**Background**

Small packing plants still stack cartons on pallets by hand. Packing-line integrators want a ready-made station to set at the end of a customer's line: a collaborative robot palletizer whose arm stands on its own control cabinet, with its own infeed conveyor. It is a middle-priced product: cost matters, but so do uptime and easy repair.

**Goals**

- Stack cartons of up to 25 kg, typically 390 × 400 × 280 mm, at six a minute.
- Serve two pallets, one on each side, four layers high.
- Also pick cartons of up to 10 kg by their side.
- Let a fitter change a failed arm joint on site with hand tools.
- Hold arm and carton during a stop or a power cut.

**Constraints**

- 200 stations a year.
- Pallets are up to 1,000 × 1,200 mm and 150 mm high.
- At most 600 mm wide between the pallets; at most 2,700 mm long with the infeed.
- At most 650 kg, standing free without floor anchors.
- The customer's line hands cartons over between 450 and 550 mm above the floor.
- Single-phase 230 V, at most 5 kW; compressed air at 6 bar.
- Tool mounting to ISO 9409-1-63-4-M6, as integrators fit their own tools.
- Dry hall with carton dust and the odd splash; arm joints to IP54.
- People work nearby: ISO 10218 applies, and the site may add a scanner or light curtain.
- The maker is a mid-sized automation builder with machining, sheet metal, welding, coating and electrical assembly. Regional suppliers offer castings, forgings, mouldings, extrusions, pressings, springs, gears, rubber parts, heat treatment and electronics.

# The design

**What the stack asks of the arm**

Four layers on a pallet end at 150 + 4 × 280 = 1,270 mm. The wrist's pitch axis sits 303 mm above the cups, so it works from 733 mm above the floor upwards. With a 1,200 mm pallet pointing outward against the base, its inner edge 277 mm from the base axis, the farthest carton's centre is 1,313 mm away.

I put the shoulder at 1,418 mm, on a pedestal 191 mm high, and make the links 890 and 740 mm. On a pedestal 80 mm lower, the shoulder's cap would sweep over the near pallet's edge from about 1,222 mm up, which leaves three layers. At the bottom layer the tool reaches 1,492 mm, so a pallet may also stand farther out, and it can lift a carton over a finished fourth layer. A lifting column would add a seventh drive for nothing.

**Standing free between two pallets**

A plain base 544 mm wide fits between the pallets, but its feet stand only 229 mm off centre. With the arm stretched sideways, the static margin against tipping is about 1.2. A wider base would take the pallets' place.

So the base is a T. A 1,464 mm outrigger crosses the conveyor end, just past the pallets, with feet at ±685 mm. The nearest tipping line is now 448 mm from the base axis. The outer arm and load pull with about 575 N m against 1,780 N m, a factor of 3 on estimated masses. Two ballast plates of about 21 kg each hang under the deck.

**The arm stands on a column, not on sheet**

A cabinet stiff enough to carry the arm would need thick walls, then cut open for door and fan. Instead a 160 × 160 × 10 mm hollow section runs up inside. Under 900 N m it tilts by 0.9 × 10⁶ × 933 / (210,000 × 21.0 × 10⁶) = 0.19 mrad, or 0.3 mm at the wrist. The roof lies 1.5 mm below the column's top, so the 2 mm shell carries only itself, the door and panel devices.

**Six axes from three joint sizes**

A four-axis arm with parallel rods keeps the tool upright with fewer motors, but can't take a carton by its side. I use six axes in three module sizes, each used twice. Each module is a T: output at one end, cap at the other, next link on a side port.

A strain wave gear and frameless motor leave a hollow middle, so air, bus and power run inside. Outside hoses would snag on cartons. A crossed roller bearing takes the tilting moment: at the base 2 × 900 / 0.124 = 14.5 kN, against 60 kN static.

**Torque, axis by axis**

These are estimates for the stretched arm with 25 kg of carton and a 5 kg gripper.

- Base: reaching 80°/s in 0.3 s takes about 600 N m for 128 kg m². It is rated 1,000 and peaks at 1,534. At the motor that is 600 / (160 × 0.75) = 5 N m, plus about 3 N m to spin up its own rotating parts, against 9.
- Shoulder: 30 kg at 1.63 m gives 480 N m; the arm's own mass brings it to about 900. The 2 kW motor gives 9 × 160 × 0.75 = 1,080 N m, and I rate the joint at 1,000. With the tool level and a full carton it would need about 900 + 120 = 1,020, but the pitch joint rules that out.
- Elbow: about 295 N m with the tool upright, against 382. With the tool level and a full carton it would be about 295 + 120 = 415, over its rating, which is ruled out in the same way.
- Forearm roll: about 55 N m from the tool's 159 mm offset. It shares the elbow's size because the forearm's bending passes through its bearing.
- Pitch: an upright load hangs below the axis. A 10 kg carton held by its side needs about 60 N m, against 87.
- Tool turn: the carton's inertia is about 0.65 kg m², a few newton metres against 87.

The spring-applied shoulder brake, 10 N m on the motor side, holds about 1,600 N m through the gear.

**Links and their clamps**

A bolted flange needs a ring of screws that the neighbouring barrel hides. Here both parts end in lips with 15° backs, and a two-piece cone clamp draws them together with two screws. Two M8 screws at 20 kN press the large faces with π × 20 / tan 25° = 135 kN, allowing 10° for friction. The faces stay shut up to about 4,000 N m. A 4 mm pin only sets the angle, so friction must carry the joint's torque, up to 1,534 N m at the large gear's peak; that grip has still to be worked out for greased lips.

The links are 6061 tubes, 110 and 75 mm across with 5 mm walls, welded between turned ends. Even the full shoulder moment gives only 22 MPa in the upper tube, which suits an alloy that welding softens. Fatigue of the butt welds over years of lifting isn't worked out yet. Length and twist errors are measured on the finished arm and entered in the controller.

**Holding a carton by its top**

Side clamps or a fork need gaps between cartons on the pallet. Suction doesn't. Forty-two cups of 30 mm at 0.6 bar hold 42 × 707 × 0.06 = 1,780 N, against 245 N of weight, so half can leak away through poor card. The cups cover 342 × 216 mm, which also fits a carton's side. Each cup bar is an extrusion whose chambers carry the vacuum.

**The infeed**

Eleven 50 mm rollers at 83.5 mm pitch keep at least four under a carton. Their tops are at 493 mm. The sides are 1,043 mm long, room for two cartons. One 120 W gearmotor drives all rollers by chain at about 0.24 m/s. A guard covers the chains, and a ramp leads cartons past its end.

**Power, leads and stopping**

A 3 kW supply feeds the arm with 48 V. The six motors add up to 6.8 kW, so the controller must limit how many work hard at once. The cores are 10 mm² up to the shoulder and 6 mm² beyond. Where the harness leaves a tube, a rubber bush grips it, so that twist doesn't reach the plugs. How long the leads themselves bear it, at up to 210° either way, is to be tested.

A stop tells the controller at once; 0.4 s later it drops two contactors, both torque-off lines and the brakes' supply. Undervoltage relays do so without delay. A battery keeps 24 V on the ejector, whose valve is normally open.

**Making 200 a year**

- Joint housings, 400 of each size: sand-cast A356, since a core forms the T-shaped room and die-casting tools for three sizes don't suit this number. Both gear seats are turned in one holding.
- Caps: moulded ABS with 2.5 mm walls and 1° of draft.
- Pedestal: sand-cast ductile iron.
- Flanges, motor cans, shafts and clamps: turned from bar. The flanges and clamps are 7075.
- Base and column: sawn hollow section and laser-cut S235 plate, welded.
- Cabinet: laser-cut and bent 2 mm DC01, with pressed corners. Sealant fills the door frame's seam between its stitch welds.

Gears, bearings, motors, brakes, encoders, rollers, cups and cabinet devices are bought.

**Assembly and service**

The column and wired electrical plate go on the base first. The finished shell is lowered over them; its 191 mm roof opening clears the 188 mm column head. Then come pedestal, joints and links in turn, gripper and conveyor. A bead of sealant closes the shell's foot on the deck, and another the roof opening round the pedestal's foot. To change a joint, the fitter opens its cap, parts the couplings, frees the leads on its board, rolls back the bands and undoes two screws a clamp.

**Check against the brief**

- 25 kg: torque met with the tool upright, at about 900 N m against 1,000 in the shoulder. With the tool level a full carton asks about 120 N m of the pitch joint, over its rating, so that isn't allowed.
- Pallet size and reach: met as long as a 1,200 mm pallet's inner edge stands within about 455 mm of the base axis; farther out, the outer cartons of the bottom layer are out of reach.
- Four layers: met with both pallets against the base. The shoulder's cap sweeps over the near pallet's edge at 1,302 mm and clears the full stack of 1,270 mm by 32 mm.
- Six a minute: to be tested; I estimate 8 s a carton. Full speed near people needs the site's scanner. Without one, safety-rated limits must hold down the arm's speed and force, and the rate left has to be worked out.
- 10 kg by the side: torque met, at about 60 N m against 87; grip to be tested.
- Length about 2,400 mm, of 2,700: met. Width: met, at 544 mm of 600 across the base, as both pallets can stand against it with four layers.
- Mass 550 kg, of 650: met.
- Free standing: met at rest; a hard stop is to be tested. The skirts end 25 mm above the floor, so with plain ones moving it would need jacks. Each has two openings, 180 mm wide and 550 mm apart, for a forklift's forks, which bear on the rails. With the arm folded and the conveyor taken off, the centre of mass lies about 20 mm from their middle, on estimated masses. A pallet truck's forks are too high for the 77 mm under the rails.
- Handover height 493 mm, between 450 and 550: met.
- 230 V and 5 kW: met, at about 4 kW with losses. Air at 6 bar: met.
- Tool mounting: met for bolt circle, recess and pin. The air fitting and socket stand up to 8 mm past the flange's face, so an integrator's tool needs a hollow middle. For solid tools an adapter ring comes in the box: 35 mm thick, turned from 6061, with the same mounting on its far face and a side outlet for the air tube and an angled plug. With a 10 kg carton held by its side it adds about 6 N m to the pitch torque, which makes 66 against 87.
- IP54 joints: to be tested. With open seams the cabinet would reach only IP30, with fan overpressure against dust but nothing against a splash. So sealant closes roof opening, deck edge and door frame, a foam strip closes the rear panel, and filter fan and outlet filter are IP54 types, which need no hoods. The closed cabinet is to be tested with a splash. Its cooling must be worked out again, as all the fan's air now has to leave through the outlet filter.
- Holding in a stop or power cut: to be tested for the arm, and for the carton while there is air. Loss of air isn't covered, so a power cut that also stops the compressor drops the carton: missed. A tank with non-return valve and pressure switch must feed the ejector until the carton is lowered, in a power cut by hand on the brake release. That time and the ejector's air use set its size, and whether it fits in the cabinet must be checked.
- ISO 10218: missed without a scanner or light curtain, until the safety-rated limits on speed and force are worked out; with one, to be tested.
- Joint change with hand tools: provided for; to be tested on site.
- Cost: not costed; parts and labour must be added up before a middle price can be confirmed.

The shoulder gear is the tightest part. Its 10,000 h figure is 688 N m at 2,000 rpm, so constant work at full stretch shortens its life. What life is left must be worked out from the average torque and speed of a real stacking cycle; if it is too short, the joint needs a larger gear.

**Open points**

The model that follows has neither the air tank nor the speed and force limits, nor the adapter ring.

Needed before release: air tank, speed and force limits, cooling of the closed cabinet, drawing of the adapter ring, sums for clamp grip, weld fatigue and shoulder gear life, costing.

design.py (build123d, millimetres) builds the pieces and their assembly, and ends with product, the parts list, where each made piece names the folder of its shop programs. Its other words: bodies: what moves as one, the first standing still; joins: how the copies of a body hold; joints: a tree, each at 0 in the pose drawn; stops: copies that meet at the end of a range; couples: gears, screws, belts and cables; cables: drawn only; order: each copy with the way it comes from, and how far; show: about six seconds of the product at work; beside: lies by the product; yearly: how many are made in a year; spec: the ratings, loads, sizes and flows of such a product; drives: what moves each axis; tools: tool points with their payload; unit: two parts of one bought reducer or screw; tolerances: datums, sizes and fits that matter, by piece. Part 1 of 5:

FILE: design.py
"""Six-axis cobot palletizer on a column cabinet, with its base, infeed conveyor and suction gripper."""

import functools
import math
from types import SimpleNamespace

from build123d import *


# ---------------------------------------------------------------- fits and standard parts
PLAY = 0.02  # off the radius of a spigot; the pilots that centre a gear set have only the play of their limits
RUN_OUT, REAR_RUN_OUT = 0.02, 0.025  # between the seats of one piece that centre a gear set; a quarter of the end shield's reaches the wave generator
FACE_LIMIT = 0.05  # plus or minus, on a face that sets a bearing's end play
BOND = 0.03  # glue line of a round seat
LEAD_IN = 0.8
RELIEF = 0.5  # under a spigot that seats on its shoulder
PITCH = {2.5: 0.45, 3: 0.5, 4: 0.7, 5: 0.8, 6: 1, 8: 1.25, 10: 1.5, 12: 1.75, 14: 2, 16: 2}
TAP_DRILL = {3: 2.5, 4: 3.3, 5: 4.2, 6: 5, 8: 6.8, 10: 8.5, 12: 10.2, 14: 12, 16: 14}
CLEAR = {2.5: 2.9, 3: 3.4, 4: 4.5, 5: 5.5, 6: 6.6, 8: 9, 10: 11, 12: 13.5, 14: 15.5, 16: 17.5}
CAP_HEAD = {2.5: (4.5, 2), 3: (5.5, 2.5), 4: (7, 3), 5: (8.5, 4), 6: (10, 5), 8: (13, 6), 10: (16, 8), 12: (18, 10), 14: (21, 12)}  # head, key
BUTTON_HEAD = {3: (5.7, 2), 4: (7.6, 2.5), 6: (10.5, 4), 8: (14, 5)}
SLACK_HOLE, VENT = 11, 4  # for an M8 screw where welding or bending scatters; lets a welded hollow breathe
CLINCH = {3: (4.2, 6.3, 1.5), 4: (5.4, 7.9, 2)}  # self-clinching nuts: hole, body, height
SUNK_HEAD = 2.24  # ISO 10642, times the thread
G18, G18_PITCH, G18_DRILL = 9.73, 0.907, 8.8  # ISO 228 G1/8

# ---------------------------------------------------------------- joint modules
# A module stands on its output face, z toward the cap and x toward the side port. Round sizes are radii.
SEAM = 1  # running gap at the output face
BAND_T = 1.5
SPIGOT_WALL = 6  # of a hollow spigot
FLANK, CLAMP_ROOM, CLAMP_SPLIT = 15, 0.6, 6  # a cone clamp's flanks, its room over and beside the lips, and the gap between its halves
PORT_WEB = 6  # behind a socket's collar
RIM_DRAFT, CAP_DRAFT, CORE_FILLET = 1.5, 1, 3
CAP_WALL, GASKET_T, FOAM_T = 2.5, 2.5, 4  # the seal as squeezed, and free
SPLINE_PILOT, TUBE_SEAT = 4, 8
KEY_D, KEY_L, KEY_PROUD, KEY_AT = 4, 8, 2.5, 3  # the pin that clocks a spigot in its socket
KEY_SLOT = (4.1, 3.5, 1.5)  # wide, how far it goes into the socket's wall, and its corners
ROTOR_BEARING_W, SHIELD_T, CARRIER_T = 7, 10, 6
SNAP_RING, SNAP_GROOVE, SNAP_LAND = (2.3, 1.5, 8), (0.6, 1.6), 1.2  # Seeger SB ring for bores: wide, thick, gap; its groove: deep, wide
SEAT_SHORT = 0.3  # the front bearing overhangs its seat on the rotor shaft, so that the wave generator's hub bears on it
MOTOR_HUB, TRACK_Z, READER_Z = (1, 6), (7, 10), (11, 16)  # above the brake: the motor ring's hub, both rings' tracks, the read head
HEAD_ANGLE, HEAD_SCREWS = 120, 18
HUB_SCREW, HUB_WALL, HUB_SLIT = (2.5, 8), 6, 1  # the output ring's clamp hub
LEG_ANGLE, LEG_WELL, LEG_SINK, LUG_STOCK = 145, {5: 10, 6: 11}, 4, 2  # the carrier's two legs, their screws' counterbores, and the spot faces on their lugs
BOARD_T, BOARD_GAP, BOARD_HOLE, NOTCH_CORNER, POST_ANGLE, POST_H, POST_STUD = 1.6, 3, 15, 3, 60, 20, 10
PAD_T = 4  # the thermal pad, before the board presses it down to its gap
LANE_ROW, COUPLING_L, TIE_AT, TIE_W = (-12.5, -4, 3.5, 12), 34, (-9, 16.5), 2.5  # air, bus and both power cores beside the motor
BUNDLE = ((-3.1, -3.1), (-3.1, 3.1), (3.1, 3.1), (3.1, -3.1))  # the same four in a tube
AIR_D, BUS_D, SIGNAL_D, SIGNAL_ROW = 6, 6, 2.5, (2, 5, 8)  # the thin leads of winding sensor, brake and read head lie beside the motor's
BUSH_R, BUSH_Z, BUSH_T, BUSH_SQUEEZE = 11, 2, 6, 0.3  # the rubber bush that grips the harness where it leaves a tube
COLLET_R, COLLET_FOOT, COLLET_TIE, COLLET_FINGERS = 14, (23, 0.8, 2.5), (12.8, 4.8), 8  # the harness clamp round it; foot: radius, underside and top; tie: radius and level
COLLET_SCREWS = (30, (60, 210))  # their circle and angles
RUN_H, LUG_H = 17, 7  # above a board: where leads cross it, and where they meet a terminal or plug
PLUGS = SimpleNamespace(lane=(29, 22), tube=(29, 9), winding=(-27, 26.5), brake=(-54, 17), encoder=(-26, 14))
# notch: where it begins, and its width; posts: their circle; anchor: a fourth screw, beside the bridge; pad: the thermal pad under the bridge; the rest are screw terminals
ARM_BOARD = SimpleNamespace(name="Arm", radius=72, offset=7, flat=54, notch=(62, 32), posts=54, anchor=(-52, -44), pad=(70, 22), pad_at=(-12, -38),
                            plus=(46, -12), minus=(46, -26), onward=(46, 17), motor=((-26, -58), (-12, -58), (2, -58)))
WRIST_BOARD = SimpleNamespace(name="Wrist", radius=56, offset=8, flat=36, notch=(50, 22), posts=40, anchor=(-39, -36), pad=(46, 14), pad_at=(-8, -30),
                              plus=(29, -13.5), minus=(29, -24), motor=((-18.5, -47), (-8, -47), (2.5, -47)))


def module(**sizes):
    """A joint size, with the levels of its stack worked out."""
    s = SimpleNamespace(**sizes)
    s.bearing_z = SEAM + s.bearing_w
    s.can_z = s.bearing_z + s.cup_l
    s.spline_z = s.can_z - s.spline_w
    s.ball_z = s.can_z + 2.5  # the rotor's front bearing takes the wave generator's thrust both ways, between the can's lip and a snap ring
    s.snap_z = s.ball_z + ROTOR_BEARING_W
    s.stator_z = s.can_z + 13
    s.shield_z = s.stator_z + s.stator_l + 5
    s.brake_z = s.shield_z + SHIELD_T
    s.ring_z = s.brake_z + s.brake_h
    s.carrier_z = s.ring_z + READER_Z[1]
    s.board_z = s.carrier_z + CARRIER_T + BOARD_GAP
    s.post_z = s.board_z + BOARD_T
    s.well_z = s.post_z + POST_H + CAP_WALL
    s.case_bore = s.cup + 2.5
    s.throat = s.spigot - 3.5
    s.joint_z = -s.band / 2
    s.lip_root = s.lip_t + (s.lip - s.waist) * math.tan(math.radians(FLANK))
    s.brake_circle = (s.stator + s.can) / 2
    s.lane = (s.can + s.barrel - s.wall - s.bulge) / 2  # where the harness runs down to the port
    s.ball_seat = s.rotor_bearing - 0.008  # the rotor's front bearing is shrunk in
    s.hub = s.shaft - 1
    s.tube_seat = s.tube - 0.6
    s.ring_collar = s.tube_seat + HUB_WALL
    s.head_r = math.ceil(s.ring_collar + 6)
    s.lug_z = s.carrier_z - s.leg[1]
    s.lead_row = [-(k + 0.5) * (s.lead + 0.5) for k in (2, 1, 0)]
    s.lead_z = s.shield_z - 6 - s.lead / 2
    return s


# tight: on the radius of the shaft's press seats; tail: radii and width of the cable tube's rear bearing; leg: diameter and length
# core, lead: FEP-insulated cores of the 48 V pair and of the motor; 5.5 is 10 mm2, 4.5 is 6 mm2 and 3 is 2.5 mm2
# peak: the gear set's repeated peak torque, in N m; rated: what motor and gear set bear for good. The large motor gives 9 N m, or 1075 N m through its gear at 75 %,
# Each link meets the next in two lips with coned backs, which a two-piece clamp draws together. clamp_seat: where its screws' heads bear. Greased, and tightened
# Gear sets and ball bearings have catalogue sizes and bolt circles; main bearings, motors, brakes and encoders are sized after the nearest catalogue types
LARGE = module(
    name="Large", barrel=104, bulge=12, wall=5.5, neck=90, step=40, port_z=102, port_x=124, top=258, cap=58, drop=53, crown=17, blend=10,
    port_bore=76.5, spigot=59, socket=22, band=20, waist=65.5, lip=71, lip_t=4, clamp_screw=(8, 30), clamp_seat=(79.5, 11),
    bearing=82, bearing_w=31, race=62, static_kn=60, pilot=20, tube=18, tube_bore=16,
    gear=50, ratio=160, cup=63.5, cup_l=64, boss_t=8, spline=85, spline_w=22, bolt=(8, 90), bolt_circle=75,
    output=(14, 60), output_circle=30, can=67.5, can_flange=10, stator=60, stator_bore=38, stator_l=52, watts=2000,
    shaft=25, shaft_bore=19.5, rotor_seat=28, rotor_bearing=32.5, ball="6810", brake=10, brake_watts=18, brake_h=24, brake_screw=(4, 45),
    tail=(20, 25, 6), tail_ball="6708", leg=(20, 76), leg_screw=(6, 90), board=ARM_BOARD, lead=5.5, tight=0.03, v_ring=(4, 6), core=5.5, rated=1000, peak=1534,
    grams=dict(outer=2000, inner=1950, spline=1500, cup=600, cam=1100, stator=2100, rotor=650, brake=1500, disc=200, ball=26, tail=12))
MEDIUM = module(
    name="Medium", barrel=81, bulge=7, wall=4.5, neck=72, step=34, port_z=88, port_x=102, top=206, cap=39, drop=42, crown=15, blend=8,
    port_bore=59.5, spigot=46.5, socket=19, band=17, waist=52, lip=56.5, lip_t=3.2, clamp_screw=(6, 20), clamp_seat=(63.5, 8),
    bearing=66, bearing_w=24, race=48, static_kn=36, pilot=16, tube=14.5, tube_bore=12,
    gear=40, ratio=120, cup=51, cup_l=53, boss_t=6, spline=67.5, spline_w=17, bolt=(6, 70), bolt_circle=60,
    output=(10, 50), output_circle=25, can=52, can_flange=8, stator=45, stator_bore=30, stator_l=30, watts=1000,
    shaft=20, shaft_bore=15.5, rotor_seat=22.5, rotor_bearing=26, ball="6808", brake=5, brake_watts=14, brake_h=16, brake_screw=(4, 35),
    tail=(15, 18.5, 4), tail_ball="6706", leg=(14, 50), leg_screw=(5, 65), board=ARM_BOARD, lead=4.5, tight=0.025, v_ring=(4, 6), core=4.5, rated=382, peak=802,
    grams=dict(outer=1080, inner=1050, spline=750, cup=330, cam=620, stator=720, rotor=200, brake=680, disc=90, ball=16, tail=4))
SMALL = module(
    name="Small", barrel=63, bulge=8, wall=4.5, neck=54, step=30, port_z=75, port_x=84, top=178, cap=43, drop=31, crown=13, blend=8,
    port_bore=42.5, spigot=32, socket=16, band=14, waist=36.5, lip=40.5, lip_t=2.5, clamp_screw=(5, 16), clamp_seat=(46.5, 6),
    bearing=43, bearing_w=18, race=30, static_kn=15, pilot=10, tube=9.3, tube_bore=8,
    gear=25, ratio=100, cup=31, cup_l=32, boss_t=4, spline=42.5, spline_w=10, bolt=(4, 50), bolt_circle=37.5,
    output=(6, 35), output_circle=15, can=33.5, can_flange=6, stator=28, stator_bore=19, stator_l=28, watts=400,
    shaft=12.5, shaft_bore=10, rotor_seat=14, rotor_bearing=18.5, ball="6805", brake=2, brake_watts=8, brake_h=16, brake_screw=(3, 35),
    tail=(10, 13.5, 4), tail_ball="6704", leg=(14, 50), leg_screw=(5, 65), board=WRIST_BOARD, lead=3, tight=0.02, v_ring=(3, 4.5), core=4.5, rated=87, peak=204,
    grams=dict(outer=375, inner=335, spline=190, cup=80, cam=150, stator=220, rotor=80, brake=280, disc=40, ball=11, tail=3))
OUTPUT_SCREWS, SPLINE_BOLTS = 8, 16

# ---------------------------------------------------------------- arm
UPPER_ARM, FOREARM = 890, 740  # between axes
UPPER_ARM_RISE, FOREARM_LEAN = 38, 19.5
UPPER_TUBE, FORE_TUBE, TUBE_WALL, TUBE_PILOT = 55, 37.5, 5, 12
SHOULDER_FLARE, ELBOW_FLARE, ROOT_FLARE, WRIST_FLARE = 125, 130, 115, 90
UPPER_TUBE_L = UPPER_ARM - LARGE.port_x - SHOULDER_FLARE - ELBOW_FLARE - MEDIUM.port_x
FORE_TUBE_L = FOREARM - MEDIUM.port_z - MEDIUM.band - ROOT_FLARE - WRIST_FLARE - SMALL.port_x
FOOT_W, FOOT_T, FOOT_BOLT, FOOT_SPOT, FOOT_DOWEL, DOWEL_D = 196, 11, 81, (20, 1.5), (86, 66), 8
PEDESTAL_H, PEDESTAL_R, PEDESTAL_BORE, PEDESTAL_RIB = 191, 94, 84, (14, 103)  # a rib toward each bolt: wide, and its radius at the foot
WINDOW, WINDOW_Z = (80, 26, 7), 33  # cable opening: wide, high, corner

# ---------------------------------------------------------------- gripper
FLANGE_R, FLANGE_T, FLANGE_CIRCLE, FLANGE_RECESS, FLANGE_PIN = 40, 25, 31.5, (20, 6), 6  # ISO 9409-1-63-4-M6
FLANGE_THREAD, FLANGE_PIN_DEPTH, STEM_THREAD = (6, 14), 8, (5, 12)
STEM_R, STEM_L, STEM_FLANGE_T, STEM_BORE, STEM_PILOT, STEM_CIRCLE = 25, 98, 8, 10, 12, 19
FLANGE_WEB, FLANGE_AIR, FLANGE_BUS, STEM_ROOM = 8, 3, -7.5, (14, 45)  # the web that carries air coupling and socket, their places, and their room in the stem
AIR_FITTING, TOOL_SOCKET, TOOL_PLUG = (9.8, 14, 3.5), (10, 8, 5), (9.6, 28, 5)  # across, long, and their thread's length; M8 to IEC 61076-2-104
BRIDGE_L, BRIDGE_W, BRIDGE_T, BRIDGE_SCREW, EJECTOR_SCREW = 360, 120, 15, 48, (12, 40)
BAR_L, BAR_W, BAR_H, BAR_AT, BAR_WALL, BAR_FLOOR, BAR_WEB, BAR_PORTS = 218, 120, 42, 120, 3, 6, 18, (-8, -35)
BAR_CAP_T, BAR_GASKET_T, BAR_GASKET_FIT, BAR_CAP_RIM, BAR_CAP_SINK, VACUUM_Z, VACUUM_WALL = 15, 1, 0.8, 1, 5, -24, 6
BAR_CAP_WELL, BAR_CAP_CORNER, BAR_TOP_THREAD, BAR_END_THREAD = 8, 2, (6, 12), (4, 11)
BAR_CHANNEL, BAR_CHANNEL_Z = (100, 12, 8), -22  # joins the three chambers: long, high, deep
CUP_R, CUP_H, CUP_PITCH, CUP_COUNT = 15, 48, (31, 36), (7, 3)
EJECTOR, EJECTOR_PORT, EJECTOR_DROP, EJECTOR_INLETS = (36, 100, 36), 8, 16, (9, -28)  # it hangs on spacers, with air and bus at its free end
TOOL_LEADS = ((FLANGE_AIR, AIR_D), (-5.8, 3.5))  # place and size of air tube and bus in the last joint's tube

# ---------------------------------------------------------------- base
DECK_Z, DECK_T, BASE_X, BASE_W, SKIRT_T, SKIRT_Z = 192, 15, (-522, 700), 544, 3, 25
RAIL_W, RAIL_H, BASE_WALL = 80, 100, 8
OUTRIGGER_L, OUTRIGGER_W, OUTRIGGER_H, OUTRIGGER_FOOT = 1464, 100, 120, 685
BLOCK_W, BLOCK_T, BLOCK_SCREW = 80, 15, 19
LEVELLER_R, LEVELLER_PAD = 46, 3  # a levelling foot, and its non-slip pad
BALLAST, BALLAST_X, BALLAST_BOLTS = (380, 360, 20), 390, (300, 200)  # against tipping toward the conveyor
FORK_W, FORK_PITCH = 180, 550  # openings in the skirts for a forklift
RAIL_L = BASE_X[1] - BASE_X[0] - SKIRT_T
RAIL_Y = BASE_W / 2 - SKIRT_T - RAIL_W / 2
RAIL_Z = DECK_Z - DECK_T - RAIL_H
FRONT_FOOT_X = BASE_X[1] - BLOCK_W / 2
OUTRIGGER_X = BASE_X[0] - OUTRIGGER_W / 2

# ---------------------------------------------------------------- cabinet
ARM_X, TOP_Z = -12, 1125
COLUMN_W, COLUMN_WALL, COLUMN_PORT, COLUMN_PORT_Z = 160, 10, 40, 700
NECK_L, NECK_BEVEL = 60, 7  # the column's top length, which is milled with the head before it is welded on
SOLE_W, SOLE_T, SOLE_BOLT, HEAD_W, HEAD_T, HEAD_BORE = 300, 20, 125, 188, 24, 100
COLUMN_L = TOP_Z - DECK_Z - SOLE_T - NECK_L - HEAD_T
CAB_X, CAB_W, SHEET = (-215, 695), 434, 2
FRONT_R, BACK_R, EDGE_R, KNEE_X, SLOPE = 40, 20, 15, 165, 21  # roof and console meet in a mitre
ROOF_Z = TOP_Z - 1.5  # the pedestal bears on the column, not on the sheet
HOOD_SKIRT, ROOT_GAP, WINDOW_CORNER, ROOF_WINDOW = 40, 0.15, 3, HEAD_W + 3  # the gap lies under the corners, for their welds
HATCH_W, HATCH_LAP, HATCH_SCREWS_Z, HATCH_SEAL = 330, 24, (230, 505, 780, 1055), (8, 6)  # rear panel; its seal: wide, deep
DOOR_X, DOOR_Z, DOOR_KNEE, DOOR_GAP = (86, 650), (240, 1002), 324, 4
FRAME_LAP, FRAME_LIP, SEAL_LIP, SEAL_T, SEAL_SQUEEZE = 4.5, 14, 20, 4, 1.5  # behind the door
STIFFENER, STIFFENER_L, STIFFENER_X, STIFFENER_Z = (20, 20, 2), 480, (190, 550), (280, 840)
HINGE_AT, HINGE_Z, HINGE_NECK, HINGE_T, HINGE_H, DOOR_SWING = (60, -200), (340, 900), 56, 6, 40, 95
HANDLE, HANDLE_AT = (22, 112), (611, 612)
CAM_Z, CAM_SQUARE, CAM_RAMP, KEEP = (21, 24), 5.5, (12, 2.5), (14, 92, 4)  # behind the door's face: ramps long and high, and the plate that they bear on
CLEAT_L, CLEAT_W, CLEAT_T, CLEAT_X, CLEAT_PITCH, CLEAT_HOLE = 700, 40, 4, 230, 300, 24
WALL_SCREWS, WALL_HOLE = (-325, -110, 110, 325), 7.5  # through the far wall into its cleat
SCREEN, SCREEN_AT, SCREEN_LAP = (276, 300, 6), 291, 14  # places on the console are measured down its slope
SCREEN_WINDOW = (SCREEN[0] - 2 * SCREEN_LAP, SCREEN[1] - 2 * SCREEN_LAP)
SCREEN_BODY = (SCREEN_WINDOW[0] - 2, SCREEN_WINDOW[1] - 0.4, 42)
CLIP, CLIP_PITCH, CLIP_Z, CLIP_HOOK, CLIP_SCREW = (12, 18, 6), 160, -20, 4, 8  # behind the screen
BUTTONS, STOP_AT, BUTTON_D = [(60, 0), (60, 120), (472, -55)], (472, 120), 16  # reset, brake release and start; stop
ISOLATOR_Z, ISOLATOR_W, ISOLATOR_HOLE, FAN_Z, FAN_W, FAN_CUT = 694, 64, 22.5, 458, 150, 125
ISOLATOR_KEY = (3.2, 12.85)  # IEC 60947-5-1 keyway: wide, and high from the hole's middle
OUTLET_Z, INLETS_Z, INLETS = 900, 300, dict(mains=(110, 55), air=(-100, 16), guard=(-140, 16))  # y, hole
INLET_W, INLET_SCREWS, INLET_T = 75, 60, 4  # IEC 60309 appliance inlet, 32 A
GLANDS, GLAND_PITCH = {16: (178, -108), 12: (178, -142)}, 1.5  # for the conveyor's leads
PANEL_X, PANEL_H, PANEL_T, PANEL_FOOT, PANEL_FEET = (-60, 600), 660, 2.5, 50, (200, 380, 560)  # electrical plate
PANEL_SCREWS, PANEL_LIFT, PANEL_FOOT_X, PANEL_FOOT_HOLE = (120, 350, 580), 30, 150, 30
DIN_X, DIN_L, DIN_Y, DIN_H, DIN_SCREW = 333, 514, (570, 400), 7.5, 240  # EN 60715 TH35
SUPPLY, SUPPLY_AT, SUPPLY_SCREWS, SUPPLY_EAR = (278, 178, 64), (300, 170), (296, 140), (16, 2)
REGULATOR_AT, REGULATOR_SCREWS, EARTH_AT = (540, 200), 56, (480, 70)
STUD_FOOT, STUD_L, EARTH_L, WASHER_T = 2, 12, 15, 0.7  # M6 studs, for earth leads and chain guards
DEVICES = {  # rail, place along it, wide, high, deep
    "Breaker": (0, 552, 36, 84, 70), "Mains filter": (0, 504, 52, 100, 80), "Logic breaker": (0, 465, 18, 84, 70), "Conveyor breaker": (0, 446, 18, 84, 70),
    "Mains monitor": (0, 427, 18, 84, 70), "Contactor": (0, 393, 45, 84, 86), "Second contactor": (0, 346, 45, 84, 86), "Logic supply": (0, 284, 63, 124, 114),
    "Battery unit": (0, 201, 88, 124, 114), "Terminal block": (0, 122, 60, 60, 48), "Arm supply monitor": (1, 101, 18, 84, 70), "Controller": (1, 186, 150, 124, 70),
    "Fuse terminals": (1, 290, 50, 72, 56), "Stop relay": (1, 341, 45, 100, 114), "PLC": (1, 413, 90, 100, 76), "Conveyor drive": (1, 485, 45, 110, 110),
    "Brake chopper": (1, 540, 56, 124, 110)}
RAIL_STOP, RAIL_STOPS = (8, 46, 36), [(0, 88), (0, 574), (1, 88), (1, 572)]

# ---------------------------------------------------------------- conveyor, pallets, carton
ROLLER_X, ROLLER_Z, ROLLER_PITCH, ROLLERS, ROLLER_R, AXLE_R = -1126, 468, 83.5, 11, 25, 6
CONVEYOR_Y, CONVEYOR_W, SIDE_X, SIDE_Z, SIDE_T, SIDE_FLANGE = -176, 588, (-549, 494), (218, 555), 3, 30  # x from the middle roller
LEG_W, LEG_WALL, LEG_L, LEG_X, LEG_FOOT, LEG_TIE, LEG_TIE_Z = 40, 3, 265, (-504, 449), 5, 30, 150
ROD_R, ROD_X, ROD_Z, ROD_THREAD = 10, (-464, 76, 413), 288, (8, 16)
CRADLE_W, CRADLE_T, CRADLE_Z, CRADLE_H, CRADLE_SEAT = 60, 4, 143, 122, (170, 130)
SHIM = (35, 20, 5)  # five leaves under each foot of the gearmotor; they come out one by one as the drive chain wears
DOCK_L, DOCK_W, DOCK_H, DOCK_T, DOCK_Y, DOCK_SCREW, DOCK_SLOT = 75, 50, 60, 4, (-180, 180), 35, 20  # two brackets tie the conveyor to the outrigger
DOCK_X, DOCK_Z = BASE_X[0] - OUTRIGGER_W - DOCK_L, LEG_TIE_Z + LEG_TIE / 2 + DOCK_T
SPROCKET_R, CHAIN_H, CHAIN_W, CHAIN_ROWS = 19, 7, 8, (12, 24, 36)  # ISO 606 05B, 17 teeth
GEARMOTOR_H, GEARMOTOR_BOLTS, GEARMOTOR_FOOT = 56, (116, 60), 60
GUARD_L, GUARD_W, GUARD_H, GUARD_T, GUARD_Z, GUARD_SLOT = 938, 44, 62, 2, 504, 28  # over the chains
GUARD_BLOCK, GUARD_SCREW, GUARD_THREAD = (39, 62, 12), (459, 33), (4, 10)  # closes the guard's ends
RAMP_L, RAMP_T = 72, 8  # leads a carton past the guard's end
SHROUD_EAR, SHROUD_STUD, SHROUD_HOLE = 32, 22, 7.5  # of trays and covers
TRAY = SimpleNamespace(x=35, z=436, length=430, width=41, lip=16, ear=(0, 430), studs=(95, 335), drop=10)  # under the roller chains, its lip inside the guard's
COVER = SimpleNamespace(x=33, z=150, length=290, width=GUARD_W, lip=32, ear=(75, 240), studs=(100, 200), drop=0, notch=13)  # half round the drive chain
SENSOR, SENSOR_AT, SENSOR_SCREWS = (32, 20, 12), (209, 33), 25.4
ROLLER_L = CONVEYOR_W - 2 * SIDE_T
LEG_TIE_L = ROLLER_L - 2 * LEG_W
GEARMOTOR_Y, GEARMOTOR_Z = CHAIN_ROWS[2] + GEARMOTOR_FOOT - ROLLER_L / 2, CRADLE_Z + CRADLE_T + SHIM[2] + GEARMOTOR_H
PALLET, PALLET_WALL, PALLETS_AT = (1000, 1030, 150), 4, [(-15, -792), (-15, 792)]
CARTON, CARTON_WALL, CARTON_OFF = (390, 400, 280), 4, (-10, -6)

# ---------------------------------------------------------------- features
UP, DOWN = (Align.CENTER, Align.CENTER, Align.MIN), (Align.CENTER, Align.CENTER, Align.MAX)
X, Y, Z = Vector(1, 0, 0), Vector(0, 1, 0), Vector(0, 0, 1)


def sin(angle):
    return math.sin(math.radians(angle))


def cos(angle):
    return math.cos(math.radians(angle))


def tan(angle):
    return math.tan(math.radians(angle))


def broken(*corners):
    """The points of a closed outline; a corner (a, b, c) is chamfered by c."""
    points = []
    for k, corner in enumerate(corners):
        here = Vector(*corner[:2])
        if len(corner) == 2:
            points.append(here)
        else:
            points += [here + (Vector(*corners[n % len(corners)][:2]) - here).normalized() * corner[2] for n in (k - 1, k + 1)]
    return points


def section(*corners):
    """Half the section of a round piece, from (radius, z) corners."""
    with BuildSketch(Plane.XZ) as half:
        with BuildLine():
            Polyline(broken(*corners), close=True)
        make_face()
    return half.sketch


def ring(inner, outer, z0, z1, edge=0):
    """The section of a plain ring, its edges broken."""
    return section(*[(r, z, edge) if edge else (r, z) for r, z in ((inner, z0), (outer, z0), (outer, z1), (inner, z1))])


def block(x, y, z, mode=Mode.ADD):
    """A box between pairs of coordinates."""
    with Locations((sum(x) / 2, sum(y) / 2, sum(z) / 2)):
        Box(x[1] - x[0], y[1] - y[0], z[1] - z[0], mode=mode)


def drill(d, depth):
    Cylinder(d / 2, depth, align=DOWN, mode=Mode.SUBTRACT)


def tap(m, depth):
    """A blind thread, with its pilot hole two pitches deeper."""
    drill(m, depth)
    drill(TAP_DRILL[m], depth + 2 * PITCH[m])


def countersink(m, depth):
    drill(CLEAR[m], depth)
    Cone(CLEAR[m] / 2, SUNK_HEAD * m / 2, (SUNK_HEAD * m - CLEAR[m]) / 2, align=DOWN, mode=Mode.SUBTRACT)
    Cylinder(SUNK_HEAD * m / 2, 3, align=UP, mode=Mode.SUBTRACT)


def facing(point, way):
    """A place at point whose z looks that way."""
    return Plane(origin=point, z_dir=way).location


def circle_of(radius, count, z=0, start=None, down=False):
    """Places on a bolt circle, half a pitch off the x axis unless start says otherwise."""
    angles = [(180 / count if start is None else start) + 360 * k / count for k in range(count)]
    return [facing((radius * cos(a), radius * sin(a), z), -Z if down else Z) for a in angles]


def grid(dx, dy, z=0, way=Z, at=(0, 0)):
    return [facing((at[0] + i * dx / 2, at[1] + j * dy / 2, z), way) for i in (-1, 1) for j in (-1, 1)]


def flange(root, length, thickness, leg):
    """Adds a right-angled flange at root, whose x leaves the sheet's underside; the inner radius is one thickness."""
    with BuildSketch(Plane(root.origin, root.x_dir, -root.y_dir)) as bend:
        with Locations((0, 2 * thickness)):
            Circle(2 * thickness)
            Circle(thickness, mode=Mode.SUBTRACT)
        Rectangle(2 * thickness, 2 * thickness, align=Align.MIN, mode=Mode.INTERSECT)
        with Locations((thickness, 2 * thickness)):
            Rectangle(thickness, leg - 2 * thickness, align=Align.MIN)
    extrude(bend.sketch, amount=length / 2, both=True)


def box_tube(w, h, wall):
    """EN 10219 hollow section across z."""
    with BuildSketch() as tube:
        RectangleRounded(w, h, 2 * wall)
        RectangleRounded(w - 2 * wall, h - 2 * wall, wall, mode=Mode.SUBTRACT)
    return tube.sketch


def turned(half):
    with BuildPart() as piece:
        revolve(half, Axis.Z)
    return piece.part


# ---------------------------------------------------------------- standard parts
def socket_key(across, z, depth):
    with BuildSketch(Plane.XY.offset(z)) as key:
        RegularPolygon(across / 2, 6, major_radius=False)
    extrude(key.sketch, amount=-depth, mode=Mode.SUBTRACT)


@functools.cache
def make_cap_screw(m, length):
    head, key = CAP_HEAD[m]
    with BuildPart() as screw:
        revolve(section((0, -length), (m / 2, -length, 0.5), (m / 2, 0), (head / 2, 0), (head / 2, m, m / 10), (0, m)), Axis.Z)
        socket_key(key, m, 0.55 * m)
    return screw.part


@functools.cache
def make_button_screw(m, length):
    head, key = BUTTON_HEAD[m]
    with BuildPart() as screw:
        revolve(section((0, -length), (m / 2, -length, 0.4), (m / 2, 0), (head / 2, 0), (head / 2, 0.1 * m), (0.38 * head, 0.38 * m), (0.23 * head, 0.55 * m), (0, 0.55 * m)), Axis.Z)
        socket_key(key, 0.55 * m, 0.35 * m)
    return screw.part


@functools.cache
def make_sunk_screw(m, length):
    with BuildPart() as screw:
        revolve(section((0, -length), (m / 2, -length, 0.5), (m / 2, -(SUNK_HEAD - 1) * m / 2), (SUNK_HEAD * m / 2, 0), (0, 0)), Axis.Z)
        socket_key({3: 2, 5: 3, 6: 4, 8: 5}[m], 0, 0.4 * m)
    return screw.part


@functools.cache
def make_set_screw(m, length):
    with BuildPart() as screw:
        revolve(section((0, -length), (m / 2, -length, 0.35), (m / 2, 0), (0, 0)), Axis.Z)
        socket_key(m / 2, 0, 0.4 * m)
    return screw.part


def make_nut(m, across, height):
    with BuildPart() as nut:
        with BuildSketch():
            RegularPolygon(across / 2, 6, major_radius=False)
            Circle(m / 2, mode=Mode.SUBTRACT)
        extrude(amount=height)
    return nut.part


def make_clinch_nut(m):
    hole, body, height = CLINCH[m]
    return turned(section((m / 2, -0.9), (hole / 2, -0.9), (hole / 2, 0), (body / 2, 0), (body / 2, height), (m / 2, height)))


def make_gland(m, across, height):
    with BuildPart() as gland:
        add(make_nut(m - 4, across, 3.5))
        revolve(section((m / 2 - 3, -8), (m / 2, -8), (m / 2, 5.5), (across / 2 + 1, 5.5), (across / 2 + 1, height, 3), (m / 2 - 3, height)), Axis.Z)
    return gland.part


def make_dowel(d, length):
    return turned(section((0, 0), (d / 2, 0, d / 10), (d / 2, length, d / 10), (0, length)))


def make_standoff(height, stud):
    """Hexagon standoff M3, male below and female above."""
    with BuildPart() as standoff:
        with BuildSketch():
            RegularPolygon(2.75, 6, major_radius=False)
        extrude(amount=height)
        Cylinder(1.5, stud, align=DOWN)
        with Locations((0, 0, height)):
            drill(3, 8)
    return standoff.part


# ---------------------------------------------------------------- joint module
def port_plane(s):
    """Where the next link's shoulder or output face stands on the side port, looking out."""
    return Plane((s.port_x, 0, s.port_z), -Z, X)


def socket_corners(s):
    """A socket's collar and lip, from its throat round to the foot of its waist; the mate's shoulder is z = 0."""
    z, floor = s.joint_z, -s.socket - RELIEF
    return [(s.throat, floor), (s.spigot, floor), (s.spigot, z - LEAD_IN), (s.spigot + LEAD_IN, z), (s.lip, z), (s.lip, z - s.lip_t), (s.waist, z - s.lip_root), (s.waist, -s.band)]


def spigot_corners(s):
    """A spigot and its lip, from its tip to the foot of its waist at z = 0."""
    z, fit = s.joint_z, s.spigot - PLAY
    return [(fit - LEAD_IN, -s.socket), (fit, LEAD_IN - s.socket), (fit, z), (s.lip, z), (s.lip, z + s.lip_t), (s.waist, z + s.lip_root), (s.waist, 0)]


def socket_waste(s):
    """What is turned off a casting to leave its socket."""
    return turned(section((0, 0), (0, -s.socket - RELIEF), *socket_corners(s)[1:], (s.neck + 4, -s.band), (s.neck + 4, 0)))


def throat_corners(s, bore):
    """The cored cone from a bore in to a socket's throat."""
    z = -s.band - PORT_WEB
    return [(bore, z - bore + s.throat), (s.throat, z)]


def key_place(s):
    return facing((s.spigot, 0, s.joint_z - KEY_AT), X)


KEY_SLOT_DEPTH = KEY_AT + KEY_D / 2 + 0.3


def key_slot(s):
    """It stops short of the lip, so that the joint face is shut all round."""
    width, reach, corner = KEY_SLOT
    with BuildPart() as slot:
        with BuildSketch(Plane.XY.offset(s.joint_z)), Locations((s.spigot + reach, 0)):
            RectangleRounded(3 * reach, width, corner, align=(Align.MAX, Align.CENTER))
        extrude(amount=-KEY_SLOT_DEPTH)
    return slot.part


def clamp_groove(s):
    """Radius and half width of a clamp's groove, at its mouth and at its floor."""
    return [(radius, s.lip_t + (s.lip - radius) * tan(FLANK)) for radius in (s.waist + CLAMP_ROOM, s.lip + CLAMP_ROOM)]


def clamp_ring_section(s):
    half = s.band / 2 - CLAMP_ROOM
    return ring(s.waist + CLAMP_ROOM, s.neck - BAND_T, -half, half, 0.5)


def clamp_screw_place(s):
    return facing((*s.clamp_seat, 0), Y)


def clamp_thread(s):
    """Place, size and depth of the thread that takes the other half's screw."""
    (m, length), (x, y) = s.clamp_screw, s.clamp_seat
    return facing((-x, CLAMP_SPLIT / 2, 0), -Y), m, math.ceil(length - y - CLAMP_SPLIT / 2 + 2 * PITCH[m])


def clamp_well(s):
    return CAP_HEAD[s.clamp_screw[0]][0] + 0.5


def make_clamp_half(s):
    """Two alike make a clamp; the flanks of its groove bear on both lips, and nothing else touches."""
    (mouth, wide), (floor, narrow) = clamp_groove(s)
    place, m, depth = clamp_thread(s)
    with BuildPart() as half:
        revolve(clamp_ring_section(s), Axis.Z)
        revolve(section((mouth, -wide), (floor, -narrow), (floor, narrow), (mouth, wide)), Axis.Z, mode=Mode.SUBTRACT)
        split(bisect_by=Plane.ZX.offset(CLAMP_SPLIT / 2))
        with Locations(clamp_screw_place(s)):
            drill(CLEAR[m], s.clamp_seat[1])
        with BuildSketch(Plane(clamp_screw_place(s).position, X, Y)):
            SlotCenterPoint((clamp_well(s), 0), (0, 0), clamp_well(s))
        extrude(amount=s.neck, mode=Mode.SUBTRACT)
        with Locations(place):
            tap(m, depth)
    return half.part


def leg_places(s, z):
    """Close to the barrel's wall, where it stands farthest from the gear."""
    wall = math.sqrt((s.barrel - s.wall)**2 - (s.bulge * sin(LEG_ANGLE))**2) - s.bulge * cos(LEG_ANGLE)
    return [Rot(0, 0, side * LEG_ANGLE) * Pos(round(wall - s.leg[0] / 2 - 0.6, 1), 0, z) for side in (-1, 1)]


def lug_thread(s):
    m, length = s.leg_screw
    return math.ceil(length - s.leg[1] - CARRIER_T + LEG_SINK + 1.5 * PITCH[m])


def under_rim(s, lift=0):
    """All that lies below the line where housing and cap meet; it falls away from the parting for draft."""
    high, reach, run = s.top - s.cap - GASKET_T + lift, s.barrel + 60, 0.6 * s.barrel
    with BuildPart() as below:
        for y in (-reach, 0, reach):
            with BuildSketch(Plane.XZ.shift_origin((-s.bulge, 0, high - abs(y) * tan(RIM_DRAFT))).offset(y)) as side:
                Polygon((-reach, -2 * s.top), (reach, -2 * s.top), (reach, 0), (run, 0), (-run, -s.drop), (-reach, -s.drop), align=None)
                fillet([v for v in side.vertices() if abs(v.X) < reach - 1], 0.3 * s.barrel)
        loft(ruled=True)
    return below.part


def port_stub(s, radius, length, mode=Mode.ADD):
    with Locations(port_plane(s).offset(-s.port_x)):
        Cylinder(radius, length, align=UP, mode=mode)


@functools.cache
def housing_skin(s_name, stock=0):
    """The solid outside of a housing: eccentric barrel, neck and side port; stock stands on its rim."""
    s = SIZES[s_name]
    with BuildPart() as skin:
        with Locations((-s.bulge, 0, -20)):
            Cylinder(s.barrel, s.top + 20, rotation=(0, 0, 180), align=UP)
        port_stub(s, s.neck, s.port_x - s.band)
        fillet(skin.edges(Select.NEW), s.blend)
        with Locations((-s.bulge, 0, s.step - 6)):
            Cone(s.barrel - 36, s.barrel - 36 + 6 * s.top, s.top, rotation=(0, 0, 180), align=UP, mode=Mode.INTERSECT)
        with Locations((0, 0, SEAM)):
            Cylinder(s.neck, s.step, rotation=(0, 0, 180), align=UP)
        port_stub(s, s.neck, s.port_x - s.band)
        add(under_rim(s, stock), mode=Mode.INTERSECT)
    return skin.part


def housing_room(s, past):
    """The cored room of barrel and port, less two lugs for the carrier's legs; it runs past the port's face."""
    floor = s.spline_z + SPLINE_PILOT
    with BuildPart() as barrel:
        Cylinder(s.barrel - s.wall, s.top - floor, rotation=(0, 0, 180), align=UP)
        fillet(barrel.edges().filter_by(GeomType.CIRCLE).sort_by(Axis.Z)[0], CORE_FILLET)
    with BuildPart() as room:
        with Locations(port_plane(s)):
            add(turned(section((0, -s.port_x), (s.port_bore, -s.port_x), *throat_corners(s, s.port_bore), (s.throat, s.joint_z + past), (0, s.joint_z + past))))
        with Locations((-s.bulge, 0, floor)):
            Cylinder(s.barrel - 1, floor, rotation=(0, 0, 180), align=DOWN, mode=Mode.SUBTRACT)
            add(barrel.part)
        with BuildSketch(Plane.XY.offset(floor)), Locations(*leg_places(s, 0)), Locations((s.leg[0] / 2, 0)):
            SlotCenterToCenter(s.leg[0], s.leg[0] - 2)
        extrude(amount=s.lug_z + LUG_STOCK - floor, mode=Mode.SUBTRACT)
    return room.part


def make_housing(s):
    with BuildPart() as housing:
        add(housing_skin(s.name))
        with Locations(port_plane(s)):
            Cylinder(s.lip + 1, s.band, align=DOWN)
        add(housing_room(s, 1), mode=Mode.SUBTRACT)
        seats = section((0, SEAM), (s.bearing + LEAD_IN, SEAM), (s.bearing, SEAM + LEAD_IN), (s.bearing, s.bearing_z), (s.case_bore, s.bearing_z),
                        (s.case_bore, s.spline_z), (s.spline, s.spline_z), (s.spline, s.spline_z + SPLINE_PILOT + 1), (0, s.spline_z + SPLINE_PILOT + 1))
        revolve(seats, Axis.Z, mode=Mode.SUBTRACT)
        with Locations(*circle_of(s.bolt_circle, SPLINE_BOLTS, s.spline_z)):
            drill(CLEAR[s.bolt[0]], s.spline_z - s.bearing_z)
        with Locations(*leg_places(s, s.lug_z)):
            Cylinder(s.leg[0] / 2 + 1, s.leg[1], align=UP, mode=Mode.SUBTRACT)
            tap(s.leg_screw[0], lug_thread(s))
        with Locations(port_plane(s)):
            add([socket_waste(s), key_slot(s)], mode=Mode.SUBTRACT)
    return housing.part


def cap_body(s, inset):
    """The cap's outside, or with an inset its inside, down past the rim."""
    low = s.top - s.cap - s.drop - 8
    foot = s.barrel + 8 * tan(CAP_DRAFT) - inset
    with BuildPart() as body:
        with Locations((-s.bulge, 0, low)):
            Cone(foot, foot - (s.top - inset - low) * tan(CAP_DRAFT), s.top - inset - low, rotation=(0, 0, 180), align=UP)
        fillet(body.edges().filter_by(GeomType.CIRCLE).sort_by(Axis.Z)[-1], s.crown - inset)
    return body.part


def post_places(board, z):
    return circle_of(board.posts, 3, z, POST_ANGLE)


def board_fixings(board, z):
    return post_places(board, z) + [Pos(*board.anchor, z)]


def cap_bosses(s):
    """The three screw bosses under the crown, and the wells in them."""
    depth = s.top - s.well_z
    bosses = [Solid.make_cone(5.2, 5.4, depth + 1, Plane(place.position)) for place in post_places(s.board, s.well_z - CAP_WALL)]
    well = turned(section((0, -CAP_WALL), (CLEAR[3] / 2, -CAP_WALL), (CLEAR[3] / 2, 0), (3.3, 0), (3.5, depth + 1), (0, depth + 1)))
    return bosses, [place * well for place in post_places(s.board, s.well_z)]


def make_cap(s):
    bosses, wells = cap_bosses(s)
    with BuildPart() as cap:
        add(cap_body(s, 0))
        add(cap_body(s, CAP_WALL), mode=Mode.SUBTRACT)
        add(under_rim(s, GASKET_T), mode=Mode.SUBTRACT)
        add(bosses)
        add(wells, mode=Mode.SUBTRACT)
    return cap.part


def make_cap_gasket(s):
    """Drawn as the cap squeezes it."""
    with BuildPart() as gasket:
        with Locations((-s.bulge, 0)):
            add(turned(ring(s.barrel - s.wall + 0.3, s.barrel - 0.3, s.step, s.top)))
        add(under_rim(s, GASKET_T), mode=Mode.INTERSECT)
        add(under_rim(s), mode=Mode.SUBTRACT)
    return gasket.part


def make_band(s):
    """Covers a clamp and its screws; it is drawn stretched."""
    return turned(ring(s.neck - BAND_T, s.neck, -s.band, 0))


def output_places(s, z):
    return circle_of(s.output_circle, OUTPUT_SCREWS, z)


def flange_hub(s):
    """Corners of an output flange's seat for the cable tube, from the face inward and down."""
    return [(s.pilot + PLAY, 0, 0.5), (s.pilot + PLAY, -TUBE_SEAT), (s.tube_bore, -TUBE_SEAT)]


def output_flange_section(s):
    return section(*spigot_corners(s)[:-1], (s.waist, 0, 0.3), *flange_hub(s), (s.tube_bore, -s.socket, 1))


def make_output_flange(s):
    with BuildPart() as output:
        revolve(output_flange_section(s), Axis.Z)
        with Locations(*output_places(s, 0)):
            drill(s.output[0], s.socket)
        with Locations(key_place(s)):
            drill(KEY_D - 0.02, KEY_L - KEY_PROUD)
            drill(KEY_D - 0.2, KEY_L - KEY_PROUD + 0.5)
    return output.part


WEB_Z = FLANGE_RECESS[1] - FLANGE_T
AIR_SEAT, SOCKET_SEAT = facing((FLANGE_AIR, 0, WEB_Z), -Z), facing((FLANGE_BUS, 0, WEB_Z), -Z)


def tool_flange_section():
    recess, back = FLANGE_RECESS[0], WEB_Z + FLANGE_WEB
    return section((0, WEB_Z), (recess, WEB_Z), (recess, -FLANGE_T, 0.5), (FLANGE_R, -FLANGE_T, 1.5), (FLANGE_R, 0, 0.5), *flange_hub(SMALL), (SMALL.tube_bore, back), (0, back))


def tool_screw_places(z):
    return circle_of(FLANGE_CIRCLE, 4, z, down=True)


def flange_pin_place(z):
    return facing((FLANGE_CIRCLE, 0, z), -Z)


def make_tool_flange():
    """The arm's air tube and bus end in its web, where the gripper's leads plug in."""
    with BuildPart() as output:
        revolve(tool_flange_section(), Axis.Z)
        with Locations(AIR_SEAT):
            drill(5, FLANGE_WEB)
        with Locations(SOCKET_SEAT):
            drill(8, FLANGE_WEB - 1)
            drill(7, FLANGE_WEB + 1)
        with Locations(*output_places(SMALL, 0)):
            drill(SMALL.output[0], FLANGE_T)
        with Locations(*tool_screw_places(-FLANGE_T)):
            tap(*FLANGE_THREAD)
        with Locations(flange_pin_place(-FLANGE_T)):
            drill(FLANGE_PIN, FLANGE_PIN_DEPTH)
            drill(FLANGE_PIN - 0.2, FLANGE_PIN_DEPTH + 0.6)
    return output.part


def cable_tube_section(s):
    """Its collar is the hollow dowel that centres output flange, main bearing and flexspline; it shields the harness from the rotor and carries the output encoder's ring."""
    collar, boss, shoulder, end = s.pilot, s.bearing_z + s.boss_t, s.ring_z + TRACK_Z[0], s.carrier_z + CARRIER_T
    return section((s.tube_bore, -TUBE_SEAT, 0.3), (collar, -TUBE_SEAT, 0.5), (collar, boss - 1.5), (s.tube, boss), (s.tube, shoulder), (s.tube_seat, shoulder),
                   (s.tube_seat, end, 0.2), (s.tube_bore, end, 0.4))


def make_cable_tube(s):
    return turned(cable_tube_section(s))


def bolt_grip(s):
    return s.bolt[1] - (s.can_z + s.can_flange - s.bearing_z)


def make_outer_ring(s):
    with BuildPart() as outer:
        revolve(section((s.race + 4, SEAM), (s.bearing, SEAM, 0.5), (s.bearing, 3), (s.bearing - 1.3, 3), (s.bearing - 1.3, 5), (s.bearing, 5),
                        (s.bearing, s.bearing_z, 0.5), (s.race, s.bearing_z), (s.race, SEAM + 5), (s.race + 4, SEAM + 5)), Axis.Z)
        with Locations(*circle_of(s.bolt_circle, SPLINE_BOLTS, s.bearing_z)):
            drill(s.bolt[0], bolt_grip(s) + 2 * PITCH[s.bolt[0]])
    return outer.part


def make_inner_ring(s):
    with BuildPart() as inner:
        revolve(section((s.pilot, 0, 0.4), (s.race - 0.1, 0, 0.5), (s.race - 0.1, s.bearing_z, 0.5), (s.pilot, s.bearing_z, 0.4)), Axis.Z)
        with Locations(*output_places(s, s.bearing_z)):
            drill(CLEAR[s.output[0]], s.bearing_z)
    return inner.part


def make_lip_seal(s):
    return turned(section((s.race + 4.1, SEAM + 0.5), (s.race + 4.1, SEAM + 5), (s.race + 2.5, SEAM + 5), (s.race + 2.5, SEAM + 2), (s.race - 0.4, SEAM + 4),
                          (s.race - 0.4, SEAM + 3), (s.race + 1.5, SEAM + 0.5)))


def make_v_ring(s):
    """Grips the cable tube and runs on the rotor shaft's end, to keep the grease from brake and encoders."""
    (height, width), z = s.v_ring, s.spline_z
    bore, rim, root = 0.97 * s.tube, s.tube + height, z - 0.45 * width
    return turned(section((bore, z - width), (rim - 0.5, z - width), (rim - 0.5, root), (s.tube + 1.5, root), (rim, z - 0.5), (rim - 0.7, z + 0.3), (s.tube + 0.3, root + 0.3), (bore, root + 0.3)))


def make_o_ring(s):
    """Seals the bearing in its seat."""
    with BuildPart() as cord:
        Torus(s.bearing - 0.55, 0.75)
    return cord.part

def make_flexspline(s):
    boss = s.output_circle + CAP_HEAD[s.output[0]][0] / 2 + 1
    with BuildPart() as cup:
        revolve(section((s.pilot, s.bearing_z, 0.3), (boss, s.bearing_z), (boss, s.bearing_z + 1.5), (s.cup, s.bearing_z + 1.5, 1), (s.cup, s.can_z, 0.3), (s.cup - 1, s.can_z),
                        (s.cup - 1, s.bearing_z + 2.5, 0.5), (boss, s.bearing_z + 2.5), (boss, s.bearing_z + s.boss_t), (s.pilot, s.bearing_z + s.boss_t)), Axis.Z)
        with Locations(*output_places(s, s.bearing_z + s.boss_t)):
            drill(CLEAR[s.output[0]], s.boss_t)
    return cup.part


def make_circular_spline(s):
    with BuildPart() as spline:
        revolve(section((s.cup + 0.1, s.spline_z, 0.5), (s.spline, s.spline_z, 0.5), (s.spline, s.can_z, 0.5), (s.cup + 3, s.can_z),
                        (s.cup + 3, s.can_z - 2.5), (s.cup + 0.1, s.can_z - 2.5)), Axis.Z)
        with Locations(*circle_of(s.bolt_circle, SPLINE_BOLTS, s.can_z)):
            drill(CLEAR[s.bolt[0]], s.spline_w)
    return spline.part


def make_wave_generator(s):
    """An oval cam in a thin ball bearing; the set is drawn round and without teeth"""
    bore, rim, web = s.shaft - 0.5, s.cup - 1.1, s.spline_w / 4
    return turned(section((bore, s.spline_z), (rim, s.spline_z, 0.8), (rim, s.can_z - 0.5, 0.5), (0.7 * rim, s.can_z - 0.5), (0.7 * rim, s.can_z - web),
                          (s.shaft + 2, s.can_z - web), (s.shaft + 2, s.ball_z), (bore, s.ball_z, 0.3)))


def brake_places(s, z):
    return circle_of(s.brake_circle, 3, z, 0)


def can_thread(s):
    m, length = s.brake_screw
    return math.ceil(length - s.brake_h - SHIELD_T + 1.5 * PITCH[m])


def lead_notch(s):
    """Its sides and its floor; it is open to the can's rim, so that the stator goes in with its leads on."""
    return (s.lead_row[0] - s.lead / 2 - 1, SIGNAL_ROW[0] + SIGNAL_D), s.lead_z - s.lead / 2 - 1


def snap_groove(s):
    """The rear and the front wall of the snap ring's groove, each from its mouth to its foot."""
    depth, width = SNAP_GROOVE
    return [[(s.ball_seat, z), (s.rotor_bearing + depth, z)] for z in (s.snap_z + width, s.snap_z)]


def motor_can_section(s, grooved=True):
    z, pilot, floor, (rear, front) = s.can_z, s.cup + 3, s.snap_z + SNAP_GROOVE[1] + SNAP_LAND, snap_groove(s)
    groove = rear + front[::-1] if grooved else []
    return section((s.rotor_bearing - 2, z + 1), (s.cup + 0.8, z + 1), (s.cup + 0.8, z - 2), (pilot, z - 2, 0.5), (pilot, z), (s.spline - 0.5, z, 0.5),
                   (s.spline - 0.5, z + s.can_flange, 0.5), (s.can, z + s.can_flange), (s.can, s.shield_z, 0.3), (s.stator, s.shield_z, 0.5), (s.stator, s.stator_z),
                   (s.stator - 2, s.stator_z), (s.stator - 2, floor), (s.ball_seat, floor, 0.3), *groove, (s.ball_seat, s.ball_z), (s.rotor_bearing - 2, s.ball_z))


def make_motor_can(s):
    with BuildPart() as can:
        revolve(motor_can_section(s), Axis.Z)
        with Locations(*circle_of(s.bolt_circle, SPLINE_BOLTS, s.can_z + s.can_flange)):
            drill(CLEAR[s.bolt[0]], s.can_flange)
        with Locations(*brake_places(s, s.shield_z)):
            tap(s.brake_screw[0], can_thread(s))
        sides, floor = lead_notch(s)
        block((-s.can - 1, 0), sides, (floor, s.shield_z), mode=Mode.SUBTRACT)
    return can.part


def make_stator(s):
    return turned(ring(s.stator_bore, s.stator - BOND, s.stator_z, s.stator_z + s.stator_l, 0.5))


def make_rotor(s):
    return turned(ring(s.rotor_seat + BOND, s.stator_bore - 0.5, s.stator_z + 1, s.stator_z + s.stator_l - 1, 0.3))


def shaft_steps(s):
    """Radius and end of each step of the rotor shaft: wave generator, bearing, shoulder, collar, rotor, bearing, and the hubs of brake and encoder."""
    return [(s.shaft - 0.5 + s.tight, s.ball_z + SEAT_SHORT), (s.shaft + 0.005, s.snap_z), (s.shaft + 1.5, s.can_z + 11.5), (s.rotor_seat + 1.5, s.stator_z + 1),
            (s.rotor_seat, s.shield_z - 1), (s.shaft + 0.005, s.brake_z + 1), (s.hub + s.tight, s.ring_z + MOTOR_HUB[1])]


def rotor_shaft_section(s, stock=0):
    """stock: what is left on the seats for grinding."""
    corners, z = [], s.spline_z
    for k, (radius, end) in enumerate(shaft_steps(s)):
        radius += stock * (k not in (2, 3))
        corners += [(radius, z, 0.2) if k < 2 else (radius, z), (radius, end, 0.2) if k > 3 else (radius, end)]
        z = end
    return section(*corners, (s.shaft_bore, z, 0.3), (s.shaft_bore, s.spline_z, 0.3))


def make_rotor_shaft(s):
    return turned(rotor_shaft_section(s))


def bearing_places(s):
    return [Pos(0, 0, s.ball_z), Pos(0, 0, s.shield_z - 1)]


def make_ball_inner(s):
    return turned(ring(s.shaft, s.shaft + 0.32 * (s.rotor_bearing - s.shaft), 0, ROTOR_BEARING_W, 0.3))


def make_ball_outer(s):
    return turned(ring(s.shaft + 0.32 * (s.rotor_bearing - s.shaft) + 0.1, s.rotor_bearing, 0, ROTOR_BEARING_W, 0.3))


def make_snap_ring(s):
    (width, thickness, gap), rim = SNAP_RING, s.rotor_bearing + SNAP_GROOVE[0]
    with BuildPart() as snap:
        revolve(ring(rim - width, rim, s.snap_z, s.snap_z + thickness), Axis.Z)
        block((0, rim), (-gap / 2, gap / 2), (s.snap_z, s.snap_z + thickness), mode=Mode.SUBTRACT)
    return snap.part


def make_tail_inner(s):
    bore, rim, width = s.tail
    return turned(ring(bore, (bore + rim) / 2 - 0.05, s.carrier_z, s.carrier_z + width, 0.2))


def make_tail_outer(s):
    bore, rim, width = s.tail
    return turned(ring((bore + rim) / 2 + 0.05, rim, s.carrier_z, s.carrier_z + width, 0.2))


def make_wave_spring(s):
    """Drawn as the room that its waves fill."""
    return turned(ring(s.rotor_bearing - 2.2, s.rotor_bearing - 0.3, s.shield_z + 6, s.shield_z + 8))


def end_shield_section(s):
    z, pilot = s.shield_z, s.stator
    return section((s.rotor_bearing, z - 3, 0.5), (pilot, z - 3, 0.5), (pilot, z), (s.can, z, 0.3), (s.can, z + SHIELD_T, 0.5),
                   (s.rotor_bearing - 2.5, z + SHIELD_T), (s.rotor_bearing - 2.5, z + 8), (s.rotor_bearing, z + 8))


def make_end_shield(s):
    with BuildPart() as shield:
        revolve(end_shield_section(s), Axis.Z)
        with Locations(*brake_places(s, s.brake_z)):
            drill(CLEAR[s.brake_screw[0]], SHIELD_T)
    return shield.part


def make_brake(s):
    """Coil, armature and pressure plate."""
    z, bore, disc = s.brake_z, s.shaft + 4, s.stator - 3
    with BuildPart() as brake:
        revolve(section((bore, z), (s.can, z), (s.can, s.ring_z, 0.5), (bore, s.ring_z), (bore, z + 6), (disc + 1, z + 6), (disc + 1, z + 2.5), (bore, z + 2.5)), Axis.Z)
        with Locations(*brake_places(s, s.ring_z)):
            drill(CLEAR[s.brake_screw[0]], s.brake_h)
    return brake.part


def make_brake_disc(s):
    """The hub is pressed on to the shaft's shoulder, and the disc floats on its spline; both are drawn as one"""
    z, hub, end = s.brake_z, s.shaft + 3, s.ring_z + MOTOR_HUB[0]
    return turned(section((s.hub, z + 1, 0.3), (hub, z + 1), (hub, z + 2.7), (s.stator - 3, z + 2.7), (s.stator - 3, z + 5.8), (hub, z + 5.8), (hub, end, 0.3), (s.hub, end)))


def motor_ring_screw(s):
    """Where the set screw's tip bears on the shaft."""
    return facing((-s.hub - s.tight, 0, s.ring_z + sum(MOTOR_HUB) / 2), -X)


def output_ring_screw(s):
    """Where its head bears, beside the hub's slit."""
    return facing((-s.tube_seat - HUB_WALL / 2, -HUB_WALL / 2, s.carrier_z - 3), -Y)
